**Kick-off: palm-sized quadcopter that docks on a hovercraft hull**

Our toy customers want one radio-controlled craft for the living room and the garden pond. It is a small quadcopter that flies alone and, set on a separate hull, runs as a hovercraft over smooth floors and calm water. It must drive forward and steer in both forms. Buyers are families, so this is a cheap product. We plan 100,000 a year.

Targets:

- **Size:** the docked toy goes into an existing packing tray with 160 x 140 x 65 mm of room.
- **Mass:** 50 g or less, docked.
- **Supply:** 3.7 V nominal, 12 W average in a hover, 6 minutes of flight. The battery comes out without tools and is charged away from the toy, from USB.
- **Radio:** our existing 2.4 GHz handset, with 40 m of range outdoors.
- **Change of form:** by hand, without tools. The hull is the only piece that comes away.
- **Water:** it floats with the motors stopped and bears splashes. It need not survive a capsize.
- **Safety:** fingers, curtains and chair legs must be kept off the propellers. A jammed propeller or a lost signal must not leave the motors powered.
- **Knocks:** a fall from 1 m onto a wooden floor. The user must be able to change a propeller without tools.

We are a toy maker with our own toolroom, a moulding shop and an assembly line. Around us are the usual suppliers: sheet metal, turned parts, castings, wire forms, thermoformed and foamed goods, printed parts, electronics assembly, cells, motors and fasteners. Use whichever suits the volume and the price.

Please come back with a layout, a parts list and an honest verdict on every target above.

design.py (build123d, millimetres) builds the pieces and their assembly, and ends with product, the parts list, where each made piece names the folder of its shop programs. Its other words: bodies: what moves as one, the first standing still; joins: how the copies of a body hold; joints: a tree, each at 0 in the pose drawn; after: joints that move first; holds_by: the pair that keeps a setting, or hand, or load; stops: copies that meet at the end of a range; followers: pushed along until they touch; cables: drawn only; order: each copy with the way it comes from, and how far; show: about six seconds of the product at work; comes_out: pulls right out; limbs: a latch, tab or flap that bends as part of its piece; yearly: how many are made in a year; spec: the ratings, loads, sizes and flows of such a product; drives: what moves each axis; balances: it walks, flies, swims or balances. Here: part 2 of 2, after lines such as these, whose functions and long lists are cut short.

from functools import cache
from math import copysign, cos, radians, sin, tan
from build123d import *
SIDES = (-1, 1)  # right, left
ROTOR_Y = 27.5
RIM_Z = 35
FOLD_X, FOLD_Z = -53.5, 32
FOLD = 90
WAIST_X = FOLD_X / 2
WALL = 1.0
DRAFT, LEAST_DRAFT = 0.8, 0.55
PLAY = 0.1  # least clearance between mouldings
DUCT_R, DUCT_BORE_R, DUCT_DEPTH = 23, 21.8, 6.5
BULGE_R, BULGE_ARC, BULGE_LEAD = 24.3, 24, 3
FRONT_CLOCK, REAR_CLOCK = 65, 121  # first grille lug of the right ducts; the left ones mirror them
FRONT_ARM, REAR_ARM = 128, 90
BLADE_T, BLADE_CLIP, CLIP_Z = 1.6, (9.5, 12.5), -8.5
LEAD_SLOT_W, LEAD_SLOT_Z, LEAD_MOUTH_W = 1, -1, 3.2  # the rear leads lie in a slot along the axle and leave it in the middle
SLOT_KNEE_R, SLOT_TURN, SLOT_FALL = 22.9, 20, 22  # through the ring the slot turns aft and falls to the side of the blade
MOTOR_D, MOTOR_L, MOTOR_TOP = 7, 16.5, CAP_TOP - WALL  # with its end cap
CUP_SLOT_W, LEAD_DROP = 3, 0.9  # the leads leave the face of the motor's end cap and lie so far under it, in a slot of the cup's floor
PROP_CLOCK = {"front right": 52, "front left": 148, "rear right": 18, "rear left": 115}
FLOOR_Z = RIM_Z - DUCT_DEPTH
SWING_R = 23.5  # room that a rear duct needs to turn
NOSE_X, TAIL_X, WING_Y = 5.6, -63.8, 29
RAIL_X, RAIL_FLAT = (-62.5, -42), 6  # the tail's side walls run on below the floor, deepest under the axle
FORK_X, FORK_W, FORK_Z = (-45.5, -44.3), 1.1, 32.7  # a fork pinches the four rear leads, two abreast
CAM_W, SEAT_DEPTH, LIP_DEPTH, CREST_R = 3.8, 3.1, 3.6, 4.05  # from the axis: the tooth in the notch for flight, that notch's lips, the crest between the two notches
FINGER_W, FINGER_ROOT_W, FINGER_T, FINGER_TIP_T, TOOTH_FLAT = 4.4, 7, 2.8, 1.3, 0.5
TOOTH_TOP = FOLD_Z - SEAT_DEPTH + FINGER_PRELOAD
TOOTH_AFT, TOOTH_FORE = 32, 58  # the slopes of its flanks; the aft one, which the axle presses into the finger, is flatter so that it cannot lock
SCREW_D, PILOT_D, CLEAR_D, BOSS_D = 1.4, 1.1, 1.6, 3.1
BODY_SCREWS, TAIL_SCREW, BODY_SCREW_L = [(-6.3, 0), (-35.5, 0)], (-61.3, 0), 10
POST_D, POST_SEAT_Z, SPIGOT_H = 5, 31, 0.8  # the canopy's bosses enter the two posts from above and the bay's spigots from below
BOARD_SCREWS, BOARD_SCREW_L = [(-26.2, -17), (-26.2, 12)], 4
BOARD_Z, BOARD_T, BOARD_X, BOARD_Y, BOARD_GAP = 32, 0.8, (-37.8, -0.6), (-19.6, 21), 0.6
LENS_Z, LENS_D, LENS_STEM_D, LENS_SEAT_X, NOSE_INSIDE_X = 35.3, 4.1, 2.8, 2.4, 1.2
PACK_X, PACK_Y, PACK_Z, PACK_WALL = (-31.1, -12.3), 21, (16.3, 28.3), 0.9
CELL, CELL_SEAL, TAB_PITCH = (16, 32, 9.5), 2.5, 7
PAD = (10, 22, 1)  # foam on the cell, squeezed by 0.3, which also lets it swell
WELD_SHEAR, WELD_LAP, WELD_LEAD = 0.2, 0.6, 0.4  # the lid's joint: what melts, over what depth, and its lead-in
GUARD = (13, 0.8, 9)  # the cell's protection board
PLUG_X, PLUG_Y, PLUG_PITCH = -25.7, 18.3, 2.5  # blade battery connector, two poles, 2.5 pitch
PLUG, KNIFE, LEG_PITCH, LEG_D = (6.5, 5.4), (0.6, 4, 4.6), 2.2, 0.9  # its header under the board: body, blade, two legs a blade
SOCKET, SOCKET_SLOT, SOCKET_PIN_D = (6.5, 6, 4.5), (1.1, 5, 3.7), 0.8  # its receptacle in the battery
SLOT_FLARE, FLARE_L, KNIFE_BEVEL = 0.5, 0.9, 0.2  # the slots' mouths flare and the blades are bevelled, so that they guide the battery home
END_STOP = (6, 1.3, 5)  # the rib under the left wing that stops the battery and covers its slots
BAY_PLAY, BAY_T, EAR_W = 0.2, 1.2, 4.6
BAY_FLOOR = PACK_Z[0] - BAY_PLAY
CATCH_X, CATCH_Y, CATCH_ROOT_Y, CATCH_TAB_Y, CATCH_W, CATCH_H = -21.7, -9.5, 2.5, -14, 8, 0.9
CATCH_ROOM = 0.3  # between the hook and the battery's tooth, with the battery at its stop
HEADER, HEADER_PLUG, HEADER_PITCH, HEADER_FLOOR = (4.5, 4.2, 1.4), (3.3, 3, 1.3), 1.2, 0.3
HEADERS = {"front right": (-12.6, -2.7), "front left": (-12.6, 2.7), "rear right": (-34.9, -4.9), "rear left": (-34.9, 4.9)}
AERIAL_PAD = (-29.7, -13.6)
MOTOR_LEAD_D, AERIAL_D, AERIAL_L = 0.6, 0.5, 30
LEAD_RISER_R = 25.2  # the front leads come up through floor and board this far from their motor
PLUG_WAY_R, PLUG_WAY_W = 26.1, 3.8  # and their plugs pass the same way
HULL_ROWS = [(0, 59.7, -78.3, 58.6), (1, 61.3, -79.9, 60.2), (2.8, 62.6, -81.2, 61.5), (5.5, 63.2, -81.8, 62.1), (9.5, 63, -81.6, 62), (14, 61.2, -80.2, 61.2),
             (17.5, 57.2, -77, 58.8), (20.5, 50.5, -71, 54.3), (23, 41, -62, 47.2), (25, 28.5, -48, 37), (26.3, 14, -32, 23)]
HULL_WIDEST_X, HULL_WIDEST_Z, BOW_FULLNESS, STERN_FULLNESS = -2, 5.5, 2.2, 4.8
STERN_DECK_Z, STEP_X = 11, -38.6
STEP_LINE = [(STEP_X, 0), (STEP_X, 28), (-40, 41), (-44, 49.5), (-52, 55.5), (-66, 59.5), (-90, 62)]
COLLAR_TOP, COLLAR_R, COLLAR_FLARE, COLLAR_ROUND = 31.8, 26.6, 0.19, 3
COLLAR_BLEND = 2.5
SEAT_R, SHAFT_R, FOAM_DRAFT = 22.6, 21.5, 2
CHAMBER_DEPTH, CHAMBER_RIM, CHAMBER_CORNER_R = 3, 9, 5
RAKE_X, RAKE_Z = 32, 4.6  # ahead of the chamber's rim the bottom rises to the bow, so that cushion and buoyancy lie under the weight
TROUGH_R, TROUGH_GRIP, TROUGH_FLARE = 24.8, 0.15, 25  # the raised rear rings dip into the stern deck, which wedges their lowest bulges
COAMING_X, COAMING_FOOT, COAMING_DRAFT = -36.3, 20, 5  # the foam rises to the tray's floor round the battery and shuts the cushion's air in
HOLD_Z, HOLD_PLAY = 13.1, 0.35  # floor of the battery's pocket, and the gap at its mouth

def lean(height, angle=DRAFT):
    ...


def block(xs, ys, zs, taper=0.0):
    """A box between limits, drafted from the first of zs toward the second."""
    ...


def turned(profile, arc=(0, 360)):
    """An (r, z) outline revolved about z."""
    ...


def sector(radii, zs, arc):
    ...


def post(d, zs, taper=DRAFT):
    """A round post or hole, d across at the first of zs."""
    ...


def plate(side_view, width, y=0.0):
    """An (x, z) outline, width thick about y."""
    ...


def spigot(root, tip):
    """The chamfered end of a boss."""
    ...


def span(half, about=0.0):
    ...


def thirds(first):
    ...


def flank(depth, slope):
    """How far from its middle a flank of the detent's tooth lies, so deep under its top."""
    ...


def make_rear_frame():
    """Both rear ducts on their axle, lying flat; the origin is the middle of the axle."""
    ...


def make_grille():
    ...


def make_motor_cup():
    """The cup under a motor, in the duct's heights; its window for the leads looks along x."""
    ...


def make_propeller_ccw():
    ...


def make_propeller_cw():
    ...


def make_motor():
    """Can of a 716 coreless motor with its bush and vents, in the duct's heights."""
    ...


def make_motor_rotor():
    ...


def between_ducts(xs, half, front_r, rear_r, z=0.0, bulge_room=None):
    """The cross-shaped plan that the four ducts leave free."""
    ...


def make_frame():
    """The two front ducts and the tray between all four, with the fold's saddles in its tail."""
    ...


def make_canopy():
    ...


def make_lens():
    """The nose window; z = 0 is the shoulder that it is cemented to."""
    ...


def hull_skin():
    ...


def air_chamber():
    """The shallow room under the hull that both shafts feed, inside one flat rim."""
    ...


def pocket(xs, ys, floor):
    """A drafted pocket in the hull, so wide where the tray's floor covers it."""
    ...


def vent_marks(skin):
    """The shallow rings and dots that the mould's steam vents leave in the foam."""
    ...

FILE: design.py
def make_hull():
    with BuildPart() as well:
        with BuildSketch(Plane.XY.offset(STERN_DECK_Z)) as floor:
            with BuildLine():
                step = Spline(*[(x, -y) for x, y in STEP_LINE[:0:-1]], *STEP_LINE)
                Line(step @ 1, step @ 0)
            make_face()
        extrude(floor.sketch, amount=25, dir=(lean(1, 6), 0, 1))
        fillet(well.faces().sort_by(Axis.Z)[0].edges().sort_by(SortBy.LENGTH)[-1], 3)
    with BuildPart() as collar:
        foot = HULL_ROWS[5][0]
        add(turned([(0, foot), (COLLAR_R + COLLAR_FLARE * (COLLAR_TOP - foot), foot), (COLLAR_R, COLLAR_TOP), (0, COLLAR_TOP)]))
        fillet(collar.edges().sort_by(Axis.Z)[-1], COLLAR_ROUND)
    with BuildPart() as coaming:
        with BuildSketch(Plane.XY.offset(COAMING_FOOT)):
            with Locations((COAMING_X - lean(FLOOR_Z - COAMING_FOOT, COAMING_DRAFT), 0)):
                RectangleRounded(-COAMING_X, 2 * (WING_Y + 1), 7, align=(Align.MIN, Align.CENTER))
        extrude(amount=FLOOR_Z - COAMING_FOOT, taper=COAMING_DRAFT)
        fillet(coaming.edges().group_by(Axis.Z)[-1], 1.5)
    with BuildPart() as part:
        add(hull_skin())
        add(well.part, mode=Mode.SUBTRACT)
        skin = part.faces().sort_by(SortBy.AREA)[-1]
        fillet([e for e in skin.edges() if e.bounding_box().min.Z > HULL_WIDEST_Z and e.bounding_box().max.X < WAIST_X], 1.8)
        add(Pos(0, ROTOR_Y) * collar.part)
        fillet(part.edges(Select.NEW), COLLAR_BLEND)
        split(bisect_by=Plane.XZ, keep=Keep.BOTTOM)
        mirror(about=Plane.XZ)
        add(coaming.part)
        add(block(span(NOSE_X), span(COLLAR_BLEND), (FLOOR_Z, COAMING_FOOT), -FOAM_DRAFT))  # fills the cleft between the collars under the nose
        # the underside: the bow's rake and the air chamber; all above them is closed foam
        bow = HULL_ROWS[3][1] + 1
        add(plate([(RAKE_X, -1), (RAKE_X, 0), (bow, RAKE_Z), (bow, -1)], 140), mode=Mode.SUBTRACT)
        add(air_chamber(), mode=Mode.SUBTRACT)
        # troughs for the raised rear rings
        half, cone = DUCT_DEPTH / 2 - TROUGH_GRIP - lean(TROUGH_R - BULGE_R, TROUGH_FLARE), 5
        trough = Rot(0, 90, 0) * turned([(TROUGH_R - cone, -half - lean(cone, TROUGH_FLARE)), (TROUGH_R, -half), (TROUGH_R, half), (TROUGH_R - cone, half + lean(cone, TROUGH_FLARE))])
        add([Pos(FOLD_X + RIM_Z - FOLD_Z - DUCT_DEPTH / 2, side * ROTOR_Y, FOLD_Z) * trough for side in SIDES], mode=Mode.SUBTRACT)
        # seats of the front rings, and the shafts down to the chamber
        throat = SHAFT_R - lean(FLOOR_Z - HULL_WIDEST_Z, FOAM_DRAFT)
        shaft = turned([(0, CHAMBER_DEPTH - 0.5), (throat + 0.6, CHAMBER_DEPTH - 0.5), (throat, HULL_WIDEST_Z), (SHAFT_R, FLOOR_Z), (SEAT_R, FLOOR_Z), (SEAT_R + 0.08, COLLAR_TOP - 0.6), (SEAT_R + 0.98, COLLAR_TOP + 0.3), (0, COLLAR_TOP + 0.3)])
        for side in SIDES:
            add(Pos(0, side * ROTOR_Y) * shaft, mode=Mode.SUBTRACT)
            add([Pos(0, side * ROTOR_Y) * turn * sector((SHAFT_R - 1, BULGE_R + SEAT_R - DUCT_R), (FLOOR_Z, RIM_Z), span(BULGE_ARC / 2 + 0.5)) for turn in thirds(-side * (FRONT_CLOCK + BULGE_LEAD))], mode=Mode.SUBTRACT)
        # room for the tray; under it a close pocket for the battery, whose front corners stand in the shafts, and for its stop, the bay and the bay's ears
        add(block((STEP_X, NOSE_X + 0.3), span(WING_Y + 0.6), (FLOOR_Z, RIM_Z), -FOAM_DRAFT), mode=Mode.SUBTRACT)
        gap, walls = HOLD_PLAY, WALL + lean(FLOOR_Z - BAY_FLOOR + BAY_T) + HOLD_PLAY
        add(pocket((PACK_X[0] - gap, PACK_X[1] + gap), span(PACK_Y + gap), HOLD_Z), mode=Mode.SUBTRACT)
        add(pocket(span(END_STOP[0] / 2 + gap, PLUG_X + 0.2), (0, PACK_Y + END_STOP[1] + gap), FLOOR_Z - END_STOP[2] - gap), mode=Mode.SUBTRACT)
        add(pocket((BAY_X[0] - walls, BAY_X[1] + walls), (BAY_MOUTH_Y - 2 * gap, BAY_REAR_Y + 2 * gap), HOLD_Z), mode=Mode.SUBTRACT)
        add(pocket((CATCH_X, BAY_X[1] + walls), span(BAY_REAR_Y), HOLD_Z), mode=Mode.SUBTRACT)
        add(pocket((STEP_X - 5, CATCH_X), span(FINGER_ROOT_W / 2 + gap), EAR_Z - 1.5), mode=Mode.SUBTRACT)
        add(pocket((CATCH_X, BODY_SCREWS[0][0] + EAR_W / 2 + gap), span(EAR_W / 2 + gap), EAR_Z - 1.5), mode=Mode.SUBTRACT)
        add(vent_marks(skin), mode=Mode.SUBTRACT)
    return part.part


# ---------------------------------------------------------------- battery and its bay

PACK_MIDDLE = (sum(PACK_X) / 2, 0)
PACK_FLOOR, PACK_SEAM = PACK_Z[0] + PACK_WALL, PACK_Z[1] - PACK_WALL
SOCKET_Y = (PACK_Y - PLAY - SOCKET[1], PACK_Y - PLAY)
SOCKET_Z = (PACK_SEAM - PLAY - SOCKET[2], PACK_SEAM - PLAY)
STOP_Y = (SOCKET_Y[0] - PLAY - PACK_WALL, SOCKET_Y[0] - PLAY)
GUARD_Y, GUARD_Z = (STOP_Y[0] - PLAY - GUARD[1], STOP_Y[0] - PLAY), (PACK_FLOOR + 0.5, PACK_FLOOR + 0.5 + GUARD[2])
CELL_Y = (-PACK_Y + PACK_WALL + 0.3, -PACK_Y + PACK_WALL + 0.3 + CELL[1])


def pack_plan(z, inset=0.0):
    with BuildSketch(Plane.XY.offset(z)) as plan:
        with Locations(PACK_MIDDLE):
            RectangleRounded(PACK_X[1] - PACK_X[0] - 2 * inset, 2 * (PACK_Y - inset), 1.6 - inset)
    return plan.sketch


def plug_notch():
    return block(span(SOCKET[0] / 2 + PLAY, PLUG_X), (STOP_Y[1], PACK_Y + 1), (SOCKET_Z[0], PACK_SEAM + 1), -DRAFT)


def make_battery_case():
    under, low = SOCKET_Z[0], PACK_FLOOR - 0.1
    with BuildPart() as part:
        extrude(pack_plan(PACK_SEAM), amount=PACK_Z[0] - PACK_SEAM, taper=DRAFT)
        fillet(part.edges().group_by(Axis.Z)[0], 0.6)
        extrude(pack_plan(PACK_SEAM, PACK_WALL), amount=PACK_FLOOR - PACK_SEAM, taper=DRAFT, mode=Mode.SUBTRACT)
        add(plug_notch(), mode=Mode.SUBTRACT)
        # seat of the socket: a cheek, a rib under it, and a stop between it and the protection board that takes push and pull
        inner = PLUG_X + SOCKET[0] / 2 + PLAY
        add(block((inner, inner + 1.05), (STOP_Y[0], PACK_Y - 0.5), (low, under + 2), DRAFT))
        add(block((PACK_X[0] + PACK_WALL / 2, inner + 0.5), STOP_Y, (low, under + 1.5), DRAFT / 2))
        add(block(span(PACK_WALL / 2, PLUG_X), (STOP_Y[0] + 0.3, PACK_Y - 0.5), (low, under)))
        # two ribs at the cell's shoulder
        shoulder = CELL_Y[1] - CELL_SEAL + 2 * PLAY
        for way, wall in zip(SIDES, PACK_X):
            add(block((PACK_MIDDLE[0] + way * (CELL[0] / 2 - 1.8), wall - way * PACK_WALL / 2), (shoulder, shoulder + WALL), (low, under + 1.3), DRAFT))
        # the tooth that the bay's catch springs up behind, square to it, and three ridges for the thumb
        tooth = [(0, 0.1), (0, -CATCH_H), (0.8, -CATCH_H), (0.8 + lean(CATCH_H, 60), 0), (0.8 + lean(CATCH_H, 60), 0.1)]
        add(Pos(CATCH_X, CATCH_Y, PACK_Z[0]) * Rot(0, 0, 90) * plate(tooth, CATCH_W - 2))
        add([Pos(CATCH_X, -PACK_Y + 1.8 + 1.7 * k, PACK_Z[0]) * ridge(10) for k in range(3)])
    return part.part


def ridge(width, high=0.5):
    return Rot(0, 0, 90) * plate([(-0.3 - high, 0.1), (-0.3 - high, 0), (-0.3, -high), (0.3, -high), (0.3 + high, 0), (0.3 + high, 0.1)], width)


def make_battery_lid():
    with BuildPart() as part:
        extrude(pack_plan(PACK_SEAM), amount=PACK_WALL)
        fillet(part.edges().group_by(Axis.Z)[-1], 0.4)
        # the spigot is a shear joint for welding: its tip leads in, and its shoulder is wider than the case
        extrude(pack_plan(PACK_SEAM, PACK_WALL + PLAY), amount=-WELD_LAP - WELD_LEAD)
        extrude(pack_plan(PACK_SEAM, PACK_WALL - WELD_SHEAR), amount=-WELD_LAP)
        add(block((PACK_X[0] + PACK_WALL + WALL, PACK_X[1] - PACK_WALL - WALL), span(PACK_Y - PACK_WALL - WALL), (PACK_SEAM - 2, PACK_SEAM)), mode=Mode.SUBTRACT)
        add(block(span(CELL[0] / 2 - PLAY, PACK_MIDDLE[0]), (-PACK_Y, CELL_Y[0] + 1), (PACK_SEAM - 2, PACK_SEAM - WELD_LAP)), mode=Mode.SUBTRACT)
        # it lies on the socket, with a flared notch for the plug's blades
        add(block((PACK_X[0], PLUG_X + SOCKET[0] / 2 + PLAY), (GUARD_Y[0] - PLAY, PACK_Y), (PACK_SEAM - 2, PACK_SEAM)), mode=Mode.SUBTRACT)
        with BuildSketch(Plane.XY.offset(PACK_SEAM)):
            half = (PLUG_PITCH + SOCKET_SLOT[0]) / 2
            side = [(half + PLAY, SOCKET_Y[1] - SOCKET_SLOT[1]), (half + PLAY, PACK_Y - FLARE_L), (half + SLOT_FLARE, PACK_Y), (half + SLOT_FLARE, PACK_Y + 1)]
            with Locations((PLUG_X, 0)):
                Polygon(*side, *[(-x, y) for x, y in side[::-1]], align=None)
        extrude(amount=PACK_WALL + 1, both=True, mode=Mode.SUBTRACT)
    return part.part


def make_cell():
    """A pouch cell; its two tabs leave the sealed end and bend up behind the protection board."""
    across, shoulder = span(CELL[0] / 2, PACK_MIDDLE[0]), CELL_Y[1] - CELL_SEAL
    with BuildPart() as part:
        add(block(across, (CELL_Y[0], shoulder), (PACK_FLOOR, PACK_FLOOR + CELL[2])))
        fillet(part.edges().filter_by(Axis.Y), 2)
        add(block(span(CELL[0] / 2 - 2, PACK_MIDDLE[0]), (shoulder, CELL_Y[1]), (PACK_FLOOR, PACK_FLOOR + 0.6)))
        for way in SIDES:
            tab = span(1.2, PACK_MIDDLE[0] + way * TAB_PITCH / 2)
            add(block(tab, (CELL_Y[1], GUARD_Y[0]), (PACK_FLOOR + 0.2, PACK_FLOOR + 0.4)))
            add(block(tab, (GUARD_Y[0] - 0.2, GUARD_Y[0]), (PACK_FLOOR + 0.4, PACK_FLOOR + 2.4)))
    return part.part


def make_cell_pad():
    top = PACK_FLOOR + CELL[2]
    return block(span(PAD[0] / 2, PACK_MIDDLE[0]), span(PAD[1] / 2, (sum(CELL_Y) - CELL_SEAL) / 2), (top, top + PAD[2]))


def make_protection_board():
    with BuildPart() as part:
        add(block(span(GUARD[0] / 2, PACK_MIDDLE[0]), GUARD_Y, GUARD_Z))
        add([pole(SOCKET_PIN_D + 0.06, GUARD_Y, way) for way in SIDES], mode=Mode.SUBTRACT)
    return part.part


def pole(d, ys, way):
    return Pos(PLUG_X + way * PLUG_PITCH / 2, 0, sum(SOCKET_Z) / 2) * Rot(-90, 0, 0) * post(d, ys, 0)


def make_battery_socket():
    """Two slots, open to the top and flared at the end; in each a pair of leaves pinches its blade."""
    (wide, long, deep), top = SOCKET_SLOT, SOCKET_Z[1]
    with BuildPart() as part:
        add(block(span(SOCKET[0] / 2, PLUG_X), SOCKET_Y, SOCKET_Z))
        with BuildSketch(Plane.XY.offset(top)):
            side = [(wide / 2, 0), (wide / 2, 1.2), (KNIFE[0] / 2, 2), (KNIFE[0] / 2, 3), (wide / 2, 3.8), (wide / 2, long - FLARE_L), (wide / 2 + SLOT_FLARE, long)]
            with Locations(*[(PLUG_X + way * PLUG_PITCH / 2, SOCKET_Y[1] - long) for way in SIDES]):
                Polygon(*side, *[(-x, y) for x, y in side[::-1]], align=None)
        extrude(amount=-deep, mode=Mode.SUBTRACT)
        add([pole(SOCKET_PIN_D, (SOCKET_Y[0] - 3, SOCKET_Y[0]), way) for way in SIDES])
    return part.part


SUPPLY_PADS = [[(PLUG_X + way * PLUG_PITCH / 2, PLUG_Y + k * LEG_PITCH / 2) for k in SIDES] for way in SIDES]  # minus, plus


def make_battery_plug():
    """The header under the board: its body stands in the tray's window, and its two blades hang in the battery's way."""
    under = FLOOR_Z + PLAY
    with BuildPart() as part:
        add(block(span(PLUG[0] / 2, PLUG_X), span(PLUG[1] / 2, PLUG_Y), (under, BOARD_Z)))
        chamfer(part.edges().group_by(Axis.Z)[0], 0.3)
        add([block(span(KNIFE[0] / 2, PLUG_X + way * PLUG_PITCH / 2), span(KNIFE[1] / 2, PLUG_Y), (under - KNIFE[2], under)) for way in SIDES])
        chamfer(part.edges().filter_by(Axis.Z).group_by(Axis.Z)[0].group_by(Axis.Y)[0], KNIFE_BEVEL)
        add([Pos(*at) * post(LEG_D, (BOARD_Z, BOARD_Z + 1.8), 0) for pads in SUPPLY_PADS for at in pads])
    return part.part


BAY_X = (PACK_X[0] - BAY_PLAY, PACK_X[1] + BAY_PLAY)
BAY_MOUTH_Y, BAY_FRONT_Y, BAY_REAR_Y = -7, 7, 13
EAR_Z = FLOOR_Z - FINGER_T
FINGER_ROOT_X = BODY_SCREWS[1][0] - EAR_W / 2
CATCH_SEAT_Z = PACK_Z[0] - CATCH_H - PLAY


def detent_finger():
    """The bay's rear ear runs on aft as a tapered spring; its tooth lies in a notch of the axle."""
    aft, fore = (flank(TOOTH_TOP - FLOOR_Z, slope) for slope in (TOOTH_AFT, TOOTH_FORE))
    tip, wall = FOLD_X - aft, BAY_X[0] - WALL / 2 - 0.2
    plan = [(wall, FINGER_ROOT_W / 2), (FINGER_ROOT_X, FINGER_ROOT_W / 2), (RAIL_X[1] + 0.5, FINGER_W / 2), (tip, FINGER_W / 2)]
    with BuildPart() as part:
        with BuildSketch(Plane.XY.offset(EAR_Z)):
            Polygon(*plan, *[(x, -y) for x, y in plan[::-1]], align=None)
        extrude(amount=FINGER_T)
        add(plate([(FINGER_ROOT_X, EAR_Z), (tip, FLOOR_Z - FINGER_TIP_T), (tip, EAR_Z)], FINGER_ROOT_W + 1), mode=Mode.SUBTRACT)
        add(plate([(FOLD_X + fore, FLOOR_Z), (FOLD_X + TOOTH_FLAT / 2, TOOTH_TOP), (FOLD_X - TOOTH_FLAT / 2, TOOTH_TOP), (tip, FLOOR_Z)], CAM_W))
    return part.part


def make_battery_bay():
    """The channel under the frame that the battery slides into, with a catch in its floor and the fold's detent finger behind it."""
    low, (rear, front), rise = BAY_FLOOR - BAY_T, BAY_X, FLOOR_Z - BAY_FLOOR + BAY_T
    with BuildPart() as part:
        with BuildSketch(Plane.XY.offset(low)):
            Polygon((rear - 0.5, BAY_MOUTH_Y), (front + 0.5, BAY_MOUTH_Y), (front + 0.5, BAY_FRONT_Y), (front, BAY_FRONT_Y), (CATCH_X, BAY_REAR_Y), (rear - 0.5, BAY_REAR_Y), align=None)
        extrude(amount=BAY_T)
        for x, way, end in ((front, 1, BAY_FRONT_Y), (rear, -1, BAY_REAR_Y)):
            with BuildSketch(Plane.XY.offset(low)):
                Polygon((x, BAY_MOUTH_Y + 0.6), (x + way * 0.3, BAY_MOUTH_Y), (x + way * WALL, BAY_MOUTH_Y), (x + way * WALL, end), (x, end), align=None)
            with BuildSketch(Plane.XY.offset(FLOOR_Z)):
                x, mouth, end = x + way * lean(rise), BAY_MOUTH_Y - lean(rise), end + lean(rise)
                Polygon((x, mouth + 0.6), (x + way * 0.3, mouth), (x + way * WALL, mouth), (x + way * WALL, end), (x, end), align=None)
            loft(ruled=True)
        # the two ears, each with a spigot round its screw
        add(block((front + 0.7, BODY_SCREWS[0][0]), span(EAR_W / 2), (FLOOR_Z - WALL, FLOOR_Z)))
        add([Pos(*BODY_SCREWS[0]) * post(EAR_W - 0.4, (EAR_Z, FLOOR_Z), 0), detent_finger()])
        for at in BODY_SCREWS:
            add(Pos(*at) * spigot(FLOOR_Z, FLOOR_Z + SPIGOT_H))
            add(Pos(*at) * post(CLEAR_D, (EAR_Z, FLOOR_Z + 1), 0), mode=Mode.SUBTRACT)
        # the catch: a square hook with a ramp, and a tab by which a nail draws it down
        add(block(span(CATCH_W / 2 + 1, CATCH_X), (BAY_MOUTH_Y - 1, CATCH_ROOT_Y), (low - 1, BAY_FLOOR + 1)), mode=Mode.SUBTRACT)
        step, crest, hook, knee = CATCH_SEAT_Z, PACK_Z[0] - 0.05, CATCH_Y - CATCH_ROOM, CATCH_Y + 3
        side = [(CATCH_ROOT_Y, low), (CATCH_ROOT_Y, BAY_FLOOR), (knee, step), (hook, step), (hook, crest), (hook - 0.8, crest), (hook - 0.8 - lean(crest - step, 60), step),
                (CATCH_TAB_Y, step - 0.6), (CATCH_TAB_Y, step - 0.6 - WALL), (hook - 2.4, step - BAY_T), (knee, step - BAY_T)]
        add(Pos(CATCH_X, 0) * Rot(0, 0, 90) * plate(side, CATCH_W))
    return part.part


# ---------------------------------------------------------------- board and its plugs

BOARD_TOP = BOARD_Z + BOARD_T
LEG_HOLE_D, AERIAL_HOLE_D, BOSS_HOLE_D = 1.1, 0.7, 3.5


def board_outline():
    with BuildSketch() as plan:
        add(between_ducts(BOARD_X, BOARD_Y[1], DUCT_R + BOARD_GAP, SWING_R + WALL + BOARD_GAP))
        with Locations((WAIST_X, BOARD_Y[0])):
            Rectangle(20, 5, align=(Align.CENTER, Align.MAX), mode=Mode.SUBTRACT)
        with Locations((BODY_SCREWS[1][0] - 2, 0)):
            SlotCenterToCenter(4, BOSS_HOLE_D, mode=Mode.SUBTRACT)
        for side in SIDES:
            with Locations(Pos(0, side * ROTOR_Y) * Rot(0, 0, -side * FRONT_ARM) * Pos(PLUG_WAY_R - 2.5, 0)):
                RectangleRounded(5, PLUG_WAY_W, 1, mode=Mode.SUBTRACT)
    return plan.sketch


def make_control_board():
    with BuildPart() as part:
        with BuildSketch():
            add(board_outline())
            with Locations(*BOARD_SCREWS):
                Circle(CLEAR_D / 2, mode=Mode.SUBTRACT)
            with Locations(BODY_SCREWS[0]):
                Circle(BOSS_HOLE_D / 2, mode=Mode.SUBTRACT)
            with Locations(*SUPPLY_PADS[0], *SUPPLY_PADS[1]):
                Circle(LEG_HOLE_D / 2, mode=Mode.SUBTRACT)
            with Locations(AERIAL_PAD):
                Circle(AERIAL_HOLE_D / 2, mode=Mode.SUBTRACT)
        extrude(amount=BOARD_T)
    return part.part


def header_plug(play=0.0):
    """The plug's body, with the nose that keys it."""
    long, wide, high = HEADER_PLUG
    zs = (HEADER_FLOOR, HEADER_FLOOR + high)
    return block(span(long / 2 + play), span(wide / 2 + play), zs) + block((0, long / 2 + 0.25 + play), span(0.4 + play), zs)


def make_motor_socket():
    with BuildPart() as part:
        add(block(span(HEADER[0] / 2), span(HEADER[1] / 2), (0, HEADER[2])))
        add(header_plug(-0.015), mode=Mode.SUBTRACT)
        add(block((-HEADER[0], 0), span((HEADER_PITCH + MOTOR_LEAD_D) / 2 + PLAY), (HEADER_FLOOR + 0.25, HEADER[2] + 1)), mode=Mode.SUBTRACT)
    return part.part


def make_motor_plug():
    with BuildPart() as part:
        add(header_plug())
    return part.part


def make_aerial():
    """A quarter wave of wire, laid across under the wings; z = 0 is the board's top."""
    high = 6.8
    with BuildPart() as part:
        with BuildLine(Plane.YZ) as path:
            FilletPolyline((0, -1.4), (0, high), (AERIAL_L - high - 0.5, high), radius=2)
        with BuildSketch(Plane.XY.offset(-1.4)):
            Circle(AERIAL_D / 2)
        sweep(path=path.wire())
    return part.part


def screw(length):
    """Pan-head thread-forming screw, 1.4 mm."""
    r = SCREW_D / 2
    with BuildPart() as part:
        add(turned([(0, -length), (0.15, -length), (r, 1.12 - length), (r, 0), (1.33, 0), (1.33, 0.6), (0.95, 1.16), (0, 1.16)]))
        add([Rot(0, 0, turn) * plate([(-0.75, 1.2), (-0.2, 0.35), (0.2, 0.35), (0.75, 1.2)], 0.3) for turn in (0, 90)], mode=Mode.SUBTRACT)
    return part.part


def make_board_screw():
    return screw(BOARD_SCREW_L)


def make_body_screw():
    return screw(BODY_SCREW_L)


# ---------------------------------------------------------------- places

DUCTS = {
    "front right": Pos(0, -ROTOR_Y, RIM_Z),
    "front left": Pos(0, ROTOR_Y, RIM_Z),
    **{name: Pos(FOLD_X, 0, FOLD_Z) * Rot(0, FOLD, 0) * Pos(0, side * ROTOR_Y, RIM_Z - FOLD_Z) for name, side in (("rear right", -1), ("rear left", 1))},
}
ARM = {"front right": FRONT_ARM, "front left": -FRONT_ARM, "rear right": REAR_ARM, "rear left": -REAR_ARM}
CLOCK = {"front right": FRONT_CLOCK, "front left": -FRONT_CLOCK, "rear right": REAR_CLOCK, "rear left": -REAR_CLOCK}
CW, CCW = ("front right", "rear left"), ("front left", "rear right")
FOLD_PLACE = Pos(FOLD_X, 0, FOLD_Z) * Rot(0, FOLD, 0)

if __name__ == "__main__":
    grille, cup, motor, rotor = make_grille(), make_motor_cup(), make_motor(), make_motor_rotor()
    ccw, cw, socket, plug = make_propeller_ccw(), make_propeller_cw(), make_motor_socket(), make_motor_plug()
    board_screw, body_screw = make_board_screw(), make_body_screw()
    assembly = Compound(children=[
        Location() * make_hull(),  # Hull-1
        Location() * make_frame(),  # Frame-1
        FOLD_PLACE * make_rear_frame(),  # Rear frame-1
        Location() * make_canopy(),  # Canopy-1
        Pos(LENS_SEAT_X, 0, LENS_Z) * Rot(0, 90, 0) * make_lens(),  # Lens-1
        *[DUCTS[d] * Rot(0, 0, CLOCK[d]) * grille for d in DUCTS],  # Grille
        *[DUCTS[d] * Rot(0, 0, ARM[d]) * cup for d in DUCTS],  # Motor cup
        *[DUCTS[d] * motor for d in CW],  # Motor CW
        *[DUCTS[d] * motor for d in CCW],  # Motor CCW
        *[DUCTS[d] * rotor for d in CW],  # Rotor CW
        *[DUCTS[d] * rotor for d in CCW],  # Rotor CCW
        *[DUCTS[d] * Rot(0, 0, PROP_CLOCK[d]) * cw for d in CW],  # Propeller CW
        *[DUCTS[d] * Rot(0, 0, PROP_CLOCK[d]) * ccw for d in CCW],  # Propeller CCW
        Pos(0, 0, BOARD_Z) * make_control_board(),  # Control board-1
        *[Pos(*HEADERS[d], BOARD_TOP) * socket for d in DUCTS],  # Motor socket
        *[Pos(*HEADERS[d], BOARD_TOP) * plug for d in DUCTS],  # Motor plug
        Pos(*AERIAL_PAD, BOARD_TOP) * make_aerial(),  # Aerial-1
        *[Pos(*at, BOARD_TOP) * board_screw for at in BOARD_SCREWS],  # Board screw
        *[Pos(*at, EAR_Z) * Rot(180, 0, 0) * body_screw for at in BODY_SCREWS],  # Body screw
        Pos(*TAIL_SCREW, FLOOR_Z) * Rot(180, 0, 0) * body_screw,  # Body screw-3
        Location() * make_battery_bay(),  # Battery bay-1
        Location() * make_battery_plug(),  # Battery plug-1
        Location() * make_battery_case(),  # Battery case-1
        Location() * make_battery_lid(),  # Battery lid-1
        Location() * make_cell(),  # Cell-1
        Location() * make_cell_pad(),  # Cell pad-1
        Location() * make_protection_board(),  # Protection board-1
        Location() * make_battery_socket(),  # Battery socket-1
    ])


# ---------------------------------------------------------------- wiring


def numbers(vector):
    return [round(v, 3) + 0 for v in Vector(vector)]


def waypoint(body, place, at, way):
    origin = place.position
    return [body, numbers((place * Pos(*at)).position), numbers(((place * Pos(*way)).position - origin).normalized())]


def motor_lead(name, pole):
    """One of a motor's two leads: from its end cap along the cup's slot, out of the window, up to the arm, along it into the body and into the back of its plug."""
    arm, world, side = DUCTS[name] * Rot(0, 0, ARM[name]), Location(), copysign(1, HEADERS[name][1])
    x, y, z = HEADERS[name][0] - HEADER_PLUG[0] / 2, HEADERS[name][1] + pole * HEADER_PITCH / 2, BOARD_TOP + HEADER_FLOOR + HEADER_PLUG[2] / 2
    out, up, beside = (1, 0, 0), (0, 0, 1), -pole * 0.33
    end = MOTOR_TOP - MOTOR_L
    low = end - LEAD_DROP
    slot = [((0, beside, end), (1, 0, -1.7)), ((1.6, beside, low), out), ((MOTOR_D / 2, beside, low), out)]
    if name.startswith("front"):
        run = [*slot, ((5.8, beside, low + 2.3), up), ((5.8, beside, -10.4), up), ((8.1, beside, -8.1), out), ((16, beside, -6.7), (1, 0, 0.12)),
               ((LEAD_RISER_R - 2.2, beside, -6), out), ((LEAD_RISER_R, beside, -3.8), up), ((LEAD_RISER_R, beside, 1.2), up),
               ((LEAD_RISER_R + 3, beside, 4.2), out), ((LEAD_RISER_R + 6, beside * 1.3, 1.4), (0, 0, -1))]
        points = [waypoint("craft", arm, *p) for p in run]
        run = [((x - 2.2, y, z + 0.1), out)]  # the loop over the board is long enough to work the plug
    else:
        # in the blade's hook, under the tie, and up through the ring into the axle's slot, one lead over the other
        aft, rise, level = -side * (BLADE_T + LEAD_SLOT_W) / 2, 6.2 + beside, CLIP_Z + 0.67 - beside
        run = [*slot, ((rise, beside, low + 2.6), up), ((rise, aft, -12.5), up), ((rise, aft, level - 2.3), up), ((rise + 2.3, aft, level), out), ((15.6, aft, level), out),
               ((17.9 + beside, aft, level + 1.4), (1, 0, 1.3)), ((20.1, aft * 0.78, level + 3.4), (1, side * 0.36, 0.42))]
        points = [waypoint("rear ducts", arm, *p) for p in run]
        lane, deep = side * (0.65 - beside), LEAD_SLOT_Z + 0.67 - beside
        run = [((0, side * (ROTOR_Y - SLOT_KNEE_R - 0.4), deep), (0, -side, 0)), ((0, lane + side * 1.8, deep), (0, -side, 0)), ((0.1, lane, deep + 1.8), (0.15, 0, 1))]
        points += [waypoint("rear ducts", FOLD_PLACE, *p) for p in run]
        # a slack bow from the axle's mouth to the fork, which takes any pull, then round the screw boss
        fork = (side * FORK_W / 4, FORK_Z + 0.67 - beside)
        run = [((FOLD_X + 4.4, lane, 34.6 - beside), (1, 0, 0.2)), ((FORK_X[0], *fork), (1, 0, -0.2)), ((FORK_X[1], *fork), out), ((x - 1.2, y, z), out)]
    points += [waypoint("craft", world, *p) for p in run]
    colours = ("red", "blue") if name in CW else ("white", "black")
    return {"d": MOTOR_LEAD_D, "finish": colours[pole < 0] + " plastic", "through": points + [waypoint("craft", world, (x, y, z), out)]}


# ---------------------------------------------------------------- product

BLUE, BLACK, WHITE = "#1c8ce0 plastic", "#26272a plastic", "#f2f2f2 plastic"
MOTOR = "coreless DC motor 716, 3.7 V, 0.75 ohm, 17000 rpm/V, {}"
# At full throttle, with 0.07 ohm in cell, protection board and plug, each gets 3.2 V and takes 1.75 A for 18 g of thrust; stalled, 4.5 A.
MOTOR_TORQUE, MOTOR_STALL, MOTOR_RPM = 0.0009, 0.0024, 32000
LIFT, PULL, CATCH_OPEN = 45, 45, 5.8
NUMBER = {name: k + 1 for k, name in enumerate(DUCTS)}
HAND = {name: f"{hand}-{k + 1}" for hand, names in (("CW", CW), ("CCW", CCW)) for k, name in enumerate(names)}
FRONT, REAR = list(DUCTS)[:2], list(DUCTS)[2:]
AXIS = {name: [0, 0, 1] if name in FRONT else [1, 0, 0] for name in DUCTS}
HOLDER = {name: "Frame-1" if name in FRONT else "Rear frame-1" for name in DUCTS}


def fixed_parts(names):
    return [copy for d in names for copy in (f"Grille-{NUMBER[d]}", f"Motor cup-{NUMBER[d]}", f"Motor {HAND[d]}")]


def fit_drives(names):
    """Motors in their cups from behind the ducts, propellers and grilles from the intake."""
    above, below = AXIS[names[0]], [-v for v in AXIS[names[0]]]
    return [*({"put": [f"@{d} pod"], "from": below, "travel": 15} for d in names),
            {"put": [f"Propeller {HAND[d]}" for d in names], "from": above, "travel": 12},
            {"put": [f"Grille-{NUMBER[d]}" for d in names], "from": above, "travel": 12}]


def spin(front, rear_right, rear_left):
    """Turns that each rotor has made, as angles about its intake."""
    turns = dict(zip(DUCTS, (front, front, rear_right, rear_left)))
    return {f"{d} rotor": 360 * turns[d] * (-1 if d in CW else 1) for d in DUCTS}


product = {
    "name": "Mini quadcopter with hovercraft hull",
    "yearly": 100000,
    "pieces": {
        "Hull": {"folder": "hull", "material": "foam", "finish": "#2e2e30 foam"},  # expanded polypropylene of 45 g/l, 9.7 g
        "Frame": {"folder": "frame", "material": "ABS", "finish": BLUE},
        "Rear frame": {"folder": "rear_frame", "material": "ABS", "finish": BLUE},
        "Canopy": {"folder": "canopy", "material": "ABS", "finish": BLUE},
        "Lens": {"folder": "lens", "material": "PC", "finish": "#1a1716 plastic"},
        "Grille": {"folder": "grille", "material": "PA6-GF30", "finish": BLACK},
        "Motor cup": {"folder": "motor_cup", "material": "ABS", "finish": BLUE},
        "Propeller CW": {"folder": "propeller_cw", "material": "PP", "finish": WHITE},
        "Propeller CCW": {"folder": "propeller_ccw", "material": "PP", "finish": WHITE},
        "Battery bay": {"folder": "battery_bay", "material": "ABS", "finish": BLACK},
        "Battery case": {"folder": "battery_case", "material": "PP", "finish": "#45484d plastic"},
        "Battery lid": {"folder": "battery_lid", "material": "PP", "finish": "#45484d plastic"},
        "Control board": {"folder": "control_board", "material": "FR4", "finish": "green"},
        **{f"{part} {hand}": {"bought": MOTOR.format(way), "material": "steel", "finish": "nickel steel", "grams": grams}
           for hand, way in (("CW", "clockwise"), ("CCW", "anticlockwise")) for part, grams in (("Motor", 2.48), ("Rotor", 0.08))},
        "Cell": {"bought": "LiPo pouch cell 951632, 3.7 V 350 mAh 25C", "finish": "aluminium", "grams": 9.4},
        "Cell pad": {"bought": "self-adhesive EVA foam pad 22 x 10 x 1", "material": "foam", "finish": "black foam", "grams": 0.02},
        "Protection board": {"bought": "1S lithium protection board with thermistor, varnished, trips between 7.5 and 8.5 A", "material": "FR4", "finish": "green", "grams": 0.3},
        "Battery socket": {"bought": "blade battery receptacle, 2 poles, 2.5 pitch, 10 A, gold plated", "material": "PA6", "finish": BLACK, "grams": 0.25},
        "Battery plug": {"bought": "blade battery header, 2 poles, 2.5 pitch, 10 A, gold plated", "material": "PA6", "finish": BLACK, "grams": 0.35},
        "Motor socket": {"bought": "Molex Pico-EZmate header 78171-0002, 3 A", "material": "PA6", "finish": WHITE, "grams": 0.04},
        "Motor plug": {"bought": "Molex Pico-EZmate housing 78172-0002 with contacts, 3 A", "material": "PA6", "finish": BLACK, "grams": 0.03},
        "Aerial": {"bought": "tinned copper wire 0.5 x 30, 2.4 GHz quarter wave", "material": "copper", "finish": "tin", "grams": 0.05},
        "Board screw": {"bought": f"TAPPING {SCREW_D}x{BOARD_SCREW_L}", "finish": "stainless steel"},
        "Body screw": {"bought": f"TAPPING {SCREW_D}x{BODY_SCREW_L}", "finish": "stainless steel"},
    },
    "bodies": {
        "hull": ["Hull-1"],
        "craft": ["Frame-1", "Canopy-1", "Lens-1", "Control board-1", "Aerial-1", "Battery bay-1", "Battery plug-1", *fixed_parts(FRONT),
                  *(f"Motor {part}-{k}" for part in ("socket", "plug") for k in NUMBER.values()), "Board screw-1", "Board screw-2", "Body screw-1", "Body screw-2", "Body screw-3"],
        "rear ducts": ["Rear frame-1", *fixed_parts(REAR)],
        "battery": ["Battery case-1", "Battery lid-1", "Cell-1", "Cell pad-1", "Protection board-1", "Battery socket-1"],
        **{f"{d} propeller": [f"Rotor {HAND[d]}", f"Propeller {HAND[d]}"] for d in DUCTS},
    },
    "joins": [
        *([f"Motor {HAND[d]}", f"Motor cup-{NUMBER[d]}", "press"] for d in DUCTS),  # on three straight ribs; the cap shuts it in
        *([f"{part}-{NUMBER[d]}", HOLDER[d], "snap"] for d in DUCTS for part in ("Motor cup", "Grille")),
        *([f"Propeller {HAND[d]}", f"Rotor {HAND[d]}", "press"] for d in DUCTS),
        *([f"Motor socket-{k}", "Control board-1", "solder"] for k in NUMBER.values()),
        *([f"Motor plug-{k}", f"Motor socket-{k}", "press"] for k in NUMBER.values()),
        ["Aerial-1", "Control board-1", "solder"],
        ["Battery plug-1", "Control board-1", "solder"],
        ["Lens-1", "Canopy-1", "glue"],  # solvent cement
        ["Battery socket-1", "Protection board-1", "solder"],
        ["Protection board-1", "Cell-1", "solder"],  # both tabs, each on its own pad, varnished over afterwards
        ["Cell pad-1", "Cell-1", "glue"],
        ["Battery lid-1", "Battery case-1", "weld"],  # ultrasonic, on a shear joint
    ],
    "joints": [
        {"name": "dock", "type": "slide", "on": "hull", "moves": "craft", "at": [0, 0, FLOOR_Z], "axis": [0, 0, 1], "range": [0, LIFT], "comes_out": True, "holds_by": ["Hull-1", "Frame-1"]},
        {"name": "fold", "type": "hinge", "on": "craft", "moves": "rear ducts", "at": [FOLD_X, 0, FOLD_Z], "axis": [0, 1, 0], "range": [-FOLD, 0], "after": {"dock": LIFT}, "holds_by": ["fold detent", "Rear frame-1"]},
        {"name": "battery slide", "type": "slide", "on": "craft", "moves": "battery", "at": [CATCH_X, 0, sum(PACK_Z) / 2], "axis": [0, -1, 0], "range": [0, PULL], "comes_out": True,
         "after": {"dock": LIFT, "battery catch": CATCH_OPEN}, "holds_by": ["battery catch", "Battery case-1"]},
        *({"name": f"{d} rotor", "type": "hinge", "on": "craft" if d in FRONT else "rear ducts", "moves": f"{d} propeller", "at": numbers((DUCTS[d] * Pos(0, 0, MOTOR_TOP)).position), "axis": AXIS[d]} for d in DUCTS),
    ],
    "stops": [
        {"joint": "dock", "at": 0, "between": ["Frame-1", "Hull-1"]},
        {"joint": "fold", "at": 0, "between": ["Rear frame-1", "Canopy-1"]},
        {"joint": "fold", "at": -FOLD, "between": ["Rear frame-1", "Canopy-1"]},
        {"joint": "battery slide", "at": 0, "between": ["Battery lid-1", "Frame-1"]},
    ],
    "limbs": [
        {"name": "fold detent", "of": "Battery bay-1", "box": [[FOLD_X - 2, -FINGER_ROOT_W / 2 - 0.2, EAR_Z - 0.2], [FINGER_ROOT_X, FINGER_ROOT_W / 2 + 0.2, TOOTH_TOP + 0.2]],
         "at": [FINGER_ROOT_X, 0, FLOOR_Z - FINGER_T / 2], "axis": [0, -1, 0], "range": [0, 5.5]},
        {"name": "battery catch", "of": "Battery bay-1", "box": [[CATCH_X - CATCH_W / 2 - 0.3, CATCH_TAB_Y - 0.5, BAY_FLOOR - 3], [CATCH_X + CATCH_W / 2 + 0.3, CATCH_ROOT_Y - 0.1, PACK_Z[0] + 0.2]],
         "at": [CATCH_X, CATCH_ROOT_Y, BAY_FLOOR - BAY_T / 2], "axis": [1, 0, 0], "range": [0, CATCH_OPEN]},
    ],
    "followers": [{"joint": "fold detent", "between": ["fold detent", "Rear frame-1"], "toward": -1}],
    "drives": [{"joint": f"{d} rotor", "by": [f"Motor {HAND[d]}", f"Rotor {HAND[d]}"], "rated": MOTOR_TORQUE, "peak": MOTOR_STALL, "speed": MOTOR_RPM * 6, "brake": False} for d in DUCTS],
    "balances": True,  # it flies: 72 g of thrust, 65 behind the grilles, for 46 g
    # Rails: VBAT, 3.7 V from the cell through its protection board and the 10 A blade connector, which is soldered into the control board; 3.4 A in a hover
    #        and 7 A at full throttle, to which the controller holds it. Between 7.5 and 8.5 A the protection board trips.
    #        The battery is charged outside, on a USB lead with the same blades, which comes in the box.
    #        +3V0, 3.0 V from regulator U1; 40 mA for controller U2, gyroscope and accelerometer U3, radio U4 and the tail lamp.
    # Motors: front right Q1 and J2, front left Q2 and J3, rear right Q3 and J4, rear left Q4 and J5; each a 5 A low-side MOSFET with flywheel diode
    #        and gate pull-down, a 3 A plug and two 28 AWG leads for 1.75 A. The controller ramps each motor up, so that it starts on under 3 A,
    #        reads its back voltage between pulses through R12 to R15, and cuts a jammed one within 0.1 s.
    # Sensors and lamps sit on the board. There is no switch, brake, encoder or stop button: the handset chooses between air and ground,
    #        the controller cuts the motors on lost signal or low voltage, and pulling the battery isolates everything.
    "cables": [motor_lead(d, pole) for d in DUCTS for pole in SIDES],

    # The motor leads are laid with their pods, the rear ones into the axle before the grilles close over them. The tail screw holds the canopy
    # and the fold while the craft is turned over; the bay with the detent finger goes on last.
    "order": [
        {"group": "cell", "steps": [
            {"put": ["Cell-1"]},
            {"put": ["Cell pad-1"], "from": [0, 0, 1], "travel": 5},
            *({"put": [copy], "from": [0, 1, 0], "travel": 6} for copy in ("Protection board-1", "Battery socket-1"))]},
        {"group": "battery", "steps": [
            {"put": ["Battery case-1"]},
            {"put": ["@cell"], "from": [0, 0, 1], "travel": 15},
            {"put": ["Battery lid-1"], "from": [0, 0, 1], "travel": 10}]},
        {"group": "board", "steps": [
            {"put": ["Control board-1"]},
            {"put": [f"Motor socket-{k}" for k in NUMBER.values()], "from": [0, 0, 1], "travel": 8},
            {"put": ["Battery plug-1"], "from": [0, 0, -1], "travel": 8},
            {"put": ["Aerial-1"], "from": [0, 0, 1], "travel": 8}]},
        *({"group": f"{d} pod", "steps": [{"put": [f"Motor cup-{NUMBER[d]}"]}, {"put": [f"Motor {HAND[d]}", f"Rotor {HAND[d]}"], "from": AXIS[d], "travel": 20}]} for d in DUCTS),
        {"group": "rear ducts", "steps": [{"put": ["Rear frame-1"]}, *fit_drives(REAR)]},
        {"group": "canopy", "steps": [{"put": ["Canopy-1"]}, {"put": ["Lens-1"], "from": [1, 0, 0], "travel": 8}]},
        {"put": ["Frame-1"]},
        *fit_drives(FRONT),
        {"put": ["@rear ducts"], "from": [0, 0, 1], "travel": 35},
        {"put": ["@board"], "from": [0, 0, 1], "travel": 15},
        {"put": ["Board screw-1", "Board screw-2"], "from": [0, 0, 1], "travel": 12},
        {"put": [f"Motor plug-{k}" for k in NUMBER.values()], "from": [0, 0, 1], "travel": 10},
        {"put": ["@canopy"], "from": [0, 0, 1], "travel": 30},
        {"put": ["Body screw-3"], "from": [0, 0, -1], "travel": 20},
        {"put": ["Battery bay-1"], "from": [0, 0, -1], "travel": 20},
        {"put": ["Body screw-1", "Body screw-2"], "from": [0, 0, -1], "travel": 20},
        {"put": ["@battery"], "from": [0, -1, 0], "travel": 75},
        {"put": ["Hull-1"], "from": [0, 0, -1], "travel": 35},
    ],
    "show": [
        {"move": spin(3, 0, 0), "seconds": 0.7, "steady": True},
        {"move": spin(8, 5, 3), "seconds": 1.2, "steady": True},
        {"move": {"dock": LIFT}, "seconds": 0.8},
        {"move": {"fold": -FOLD}, "seconds": 0.9},
        {"move": spin(14, 11, 9), "seconds": 1.4, "steady": True},
        {"move": {"fold": 0}, "seconds": 0.7},
        {"move": {"dock": 0}, "seconds": 0.7},
    ],
    "spec": {"size": [145, 125, 55], "grams": 56, "volts": 3.7, "watts": 12, "run_hours": 0.1},
}
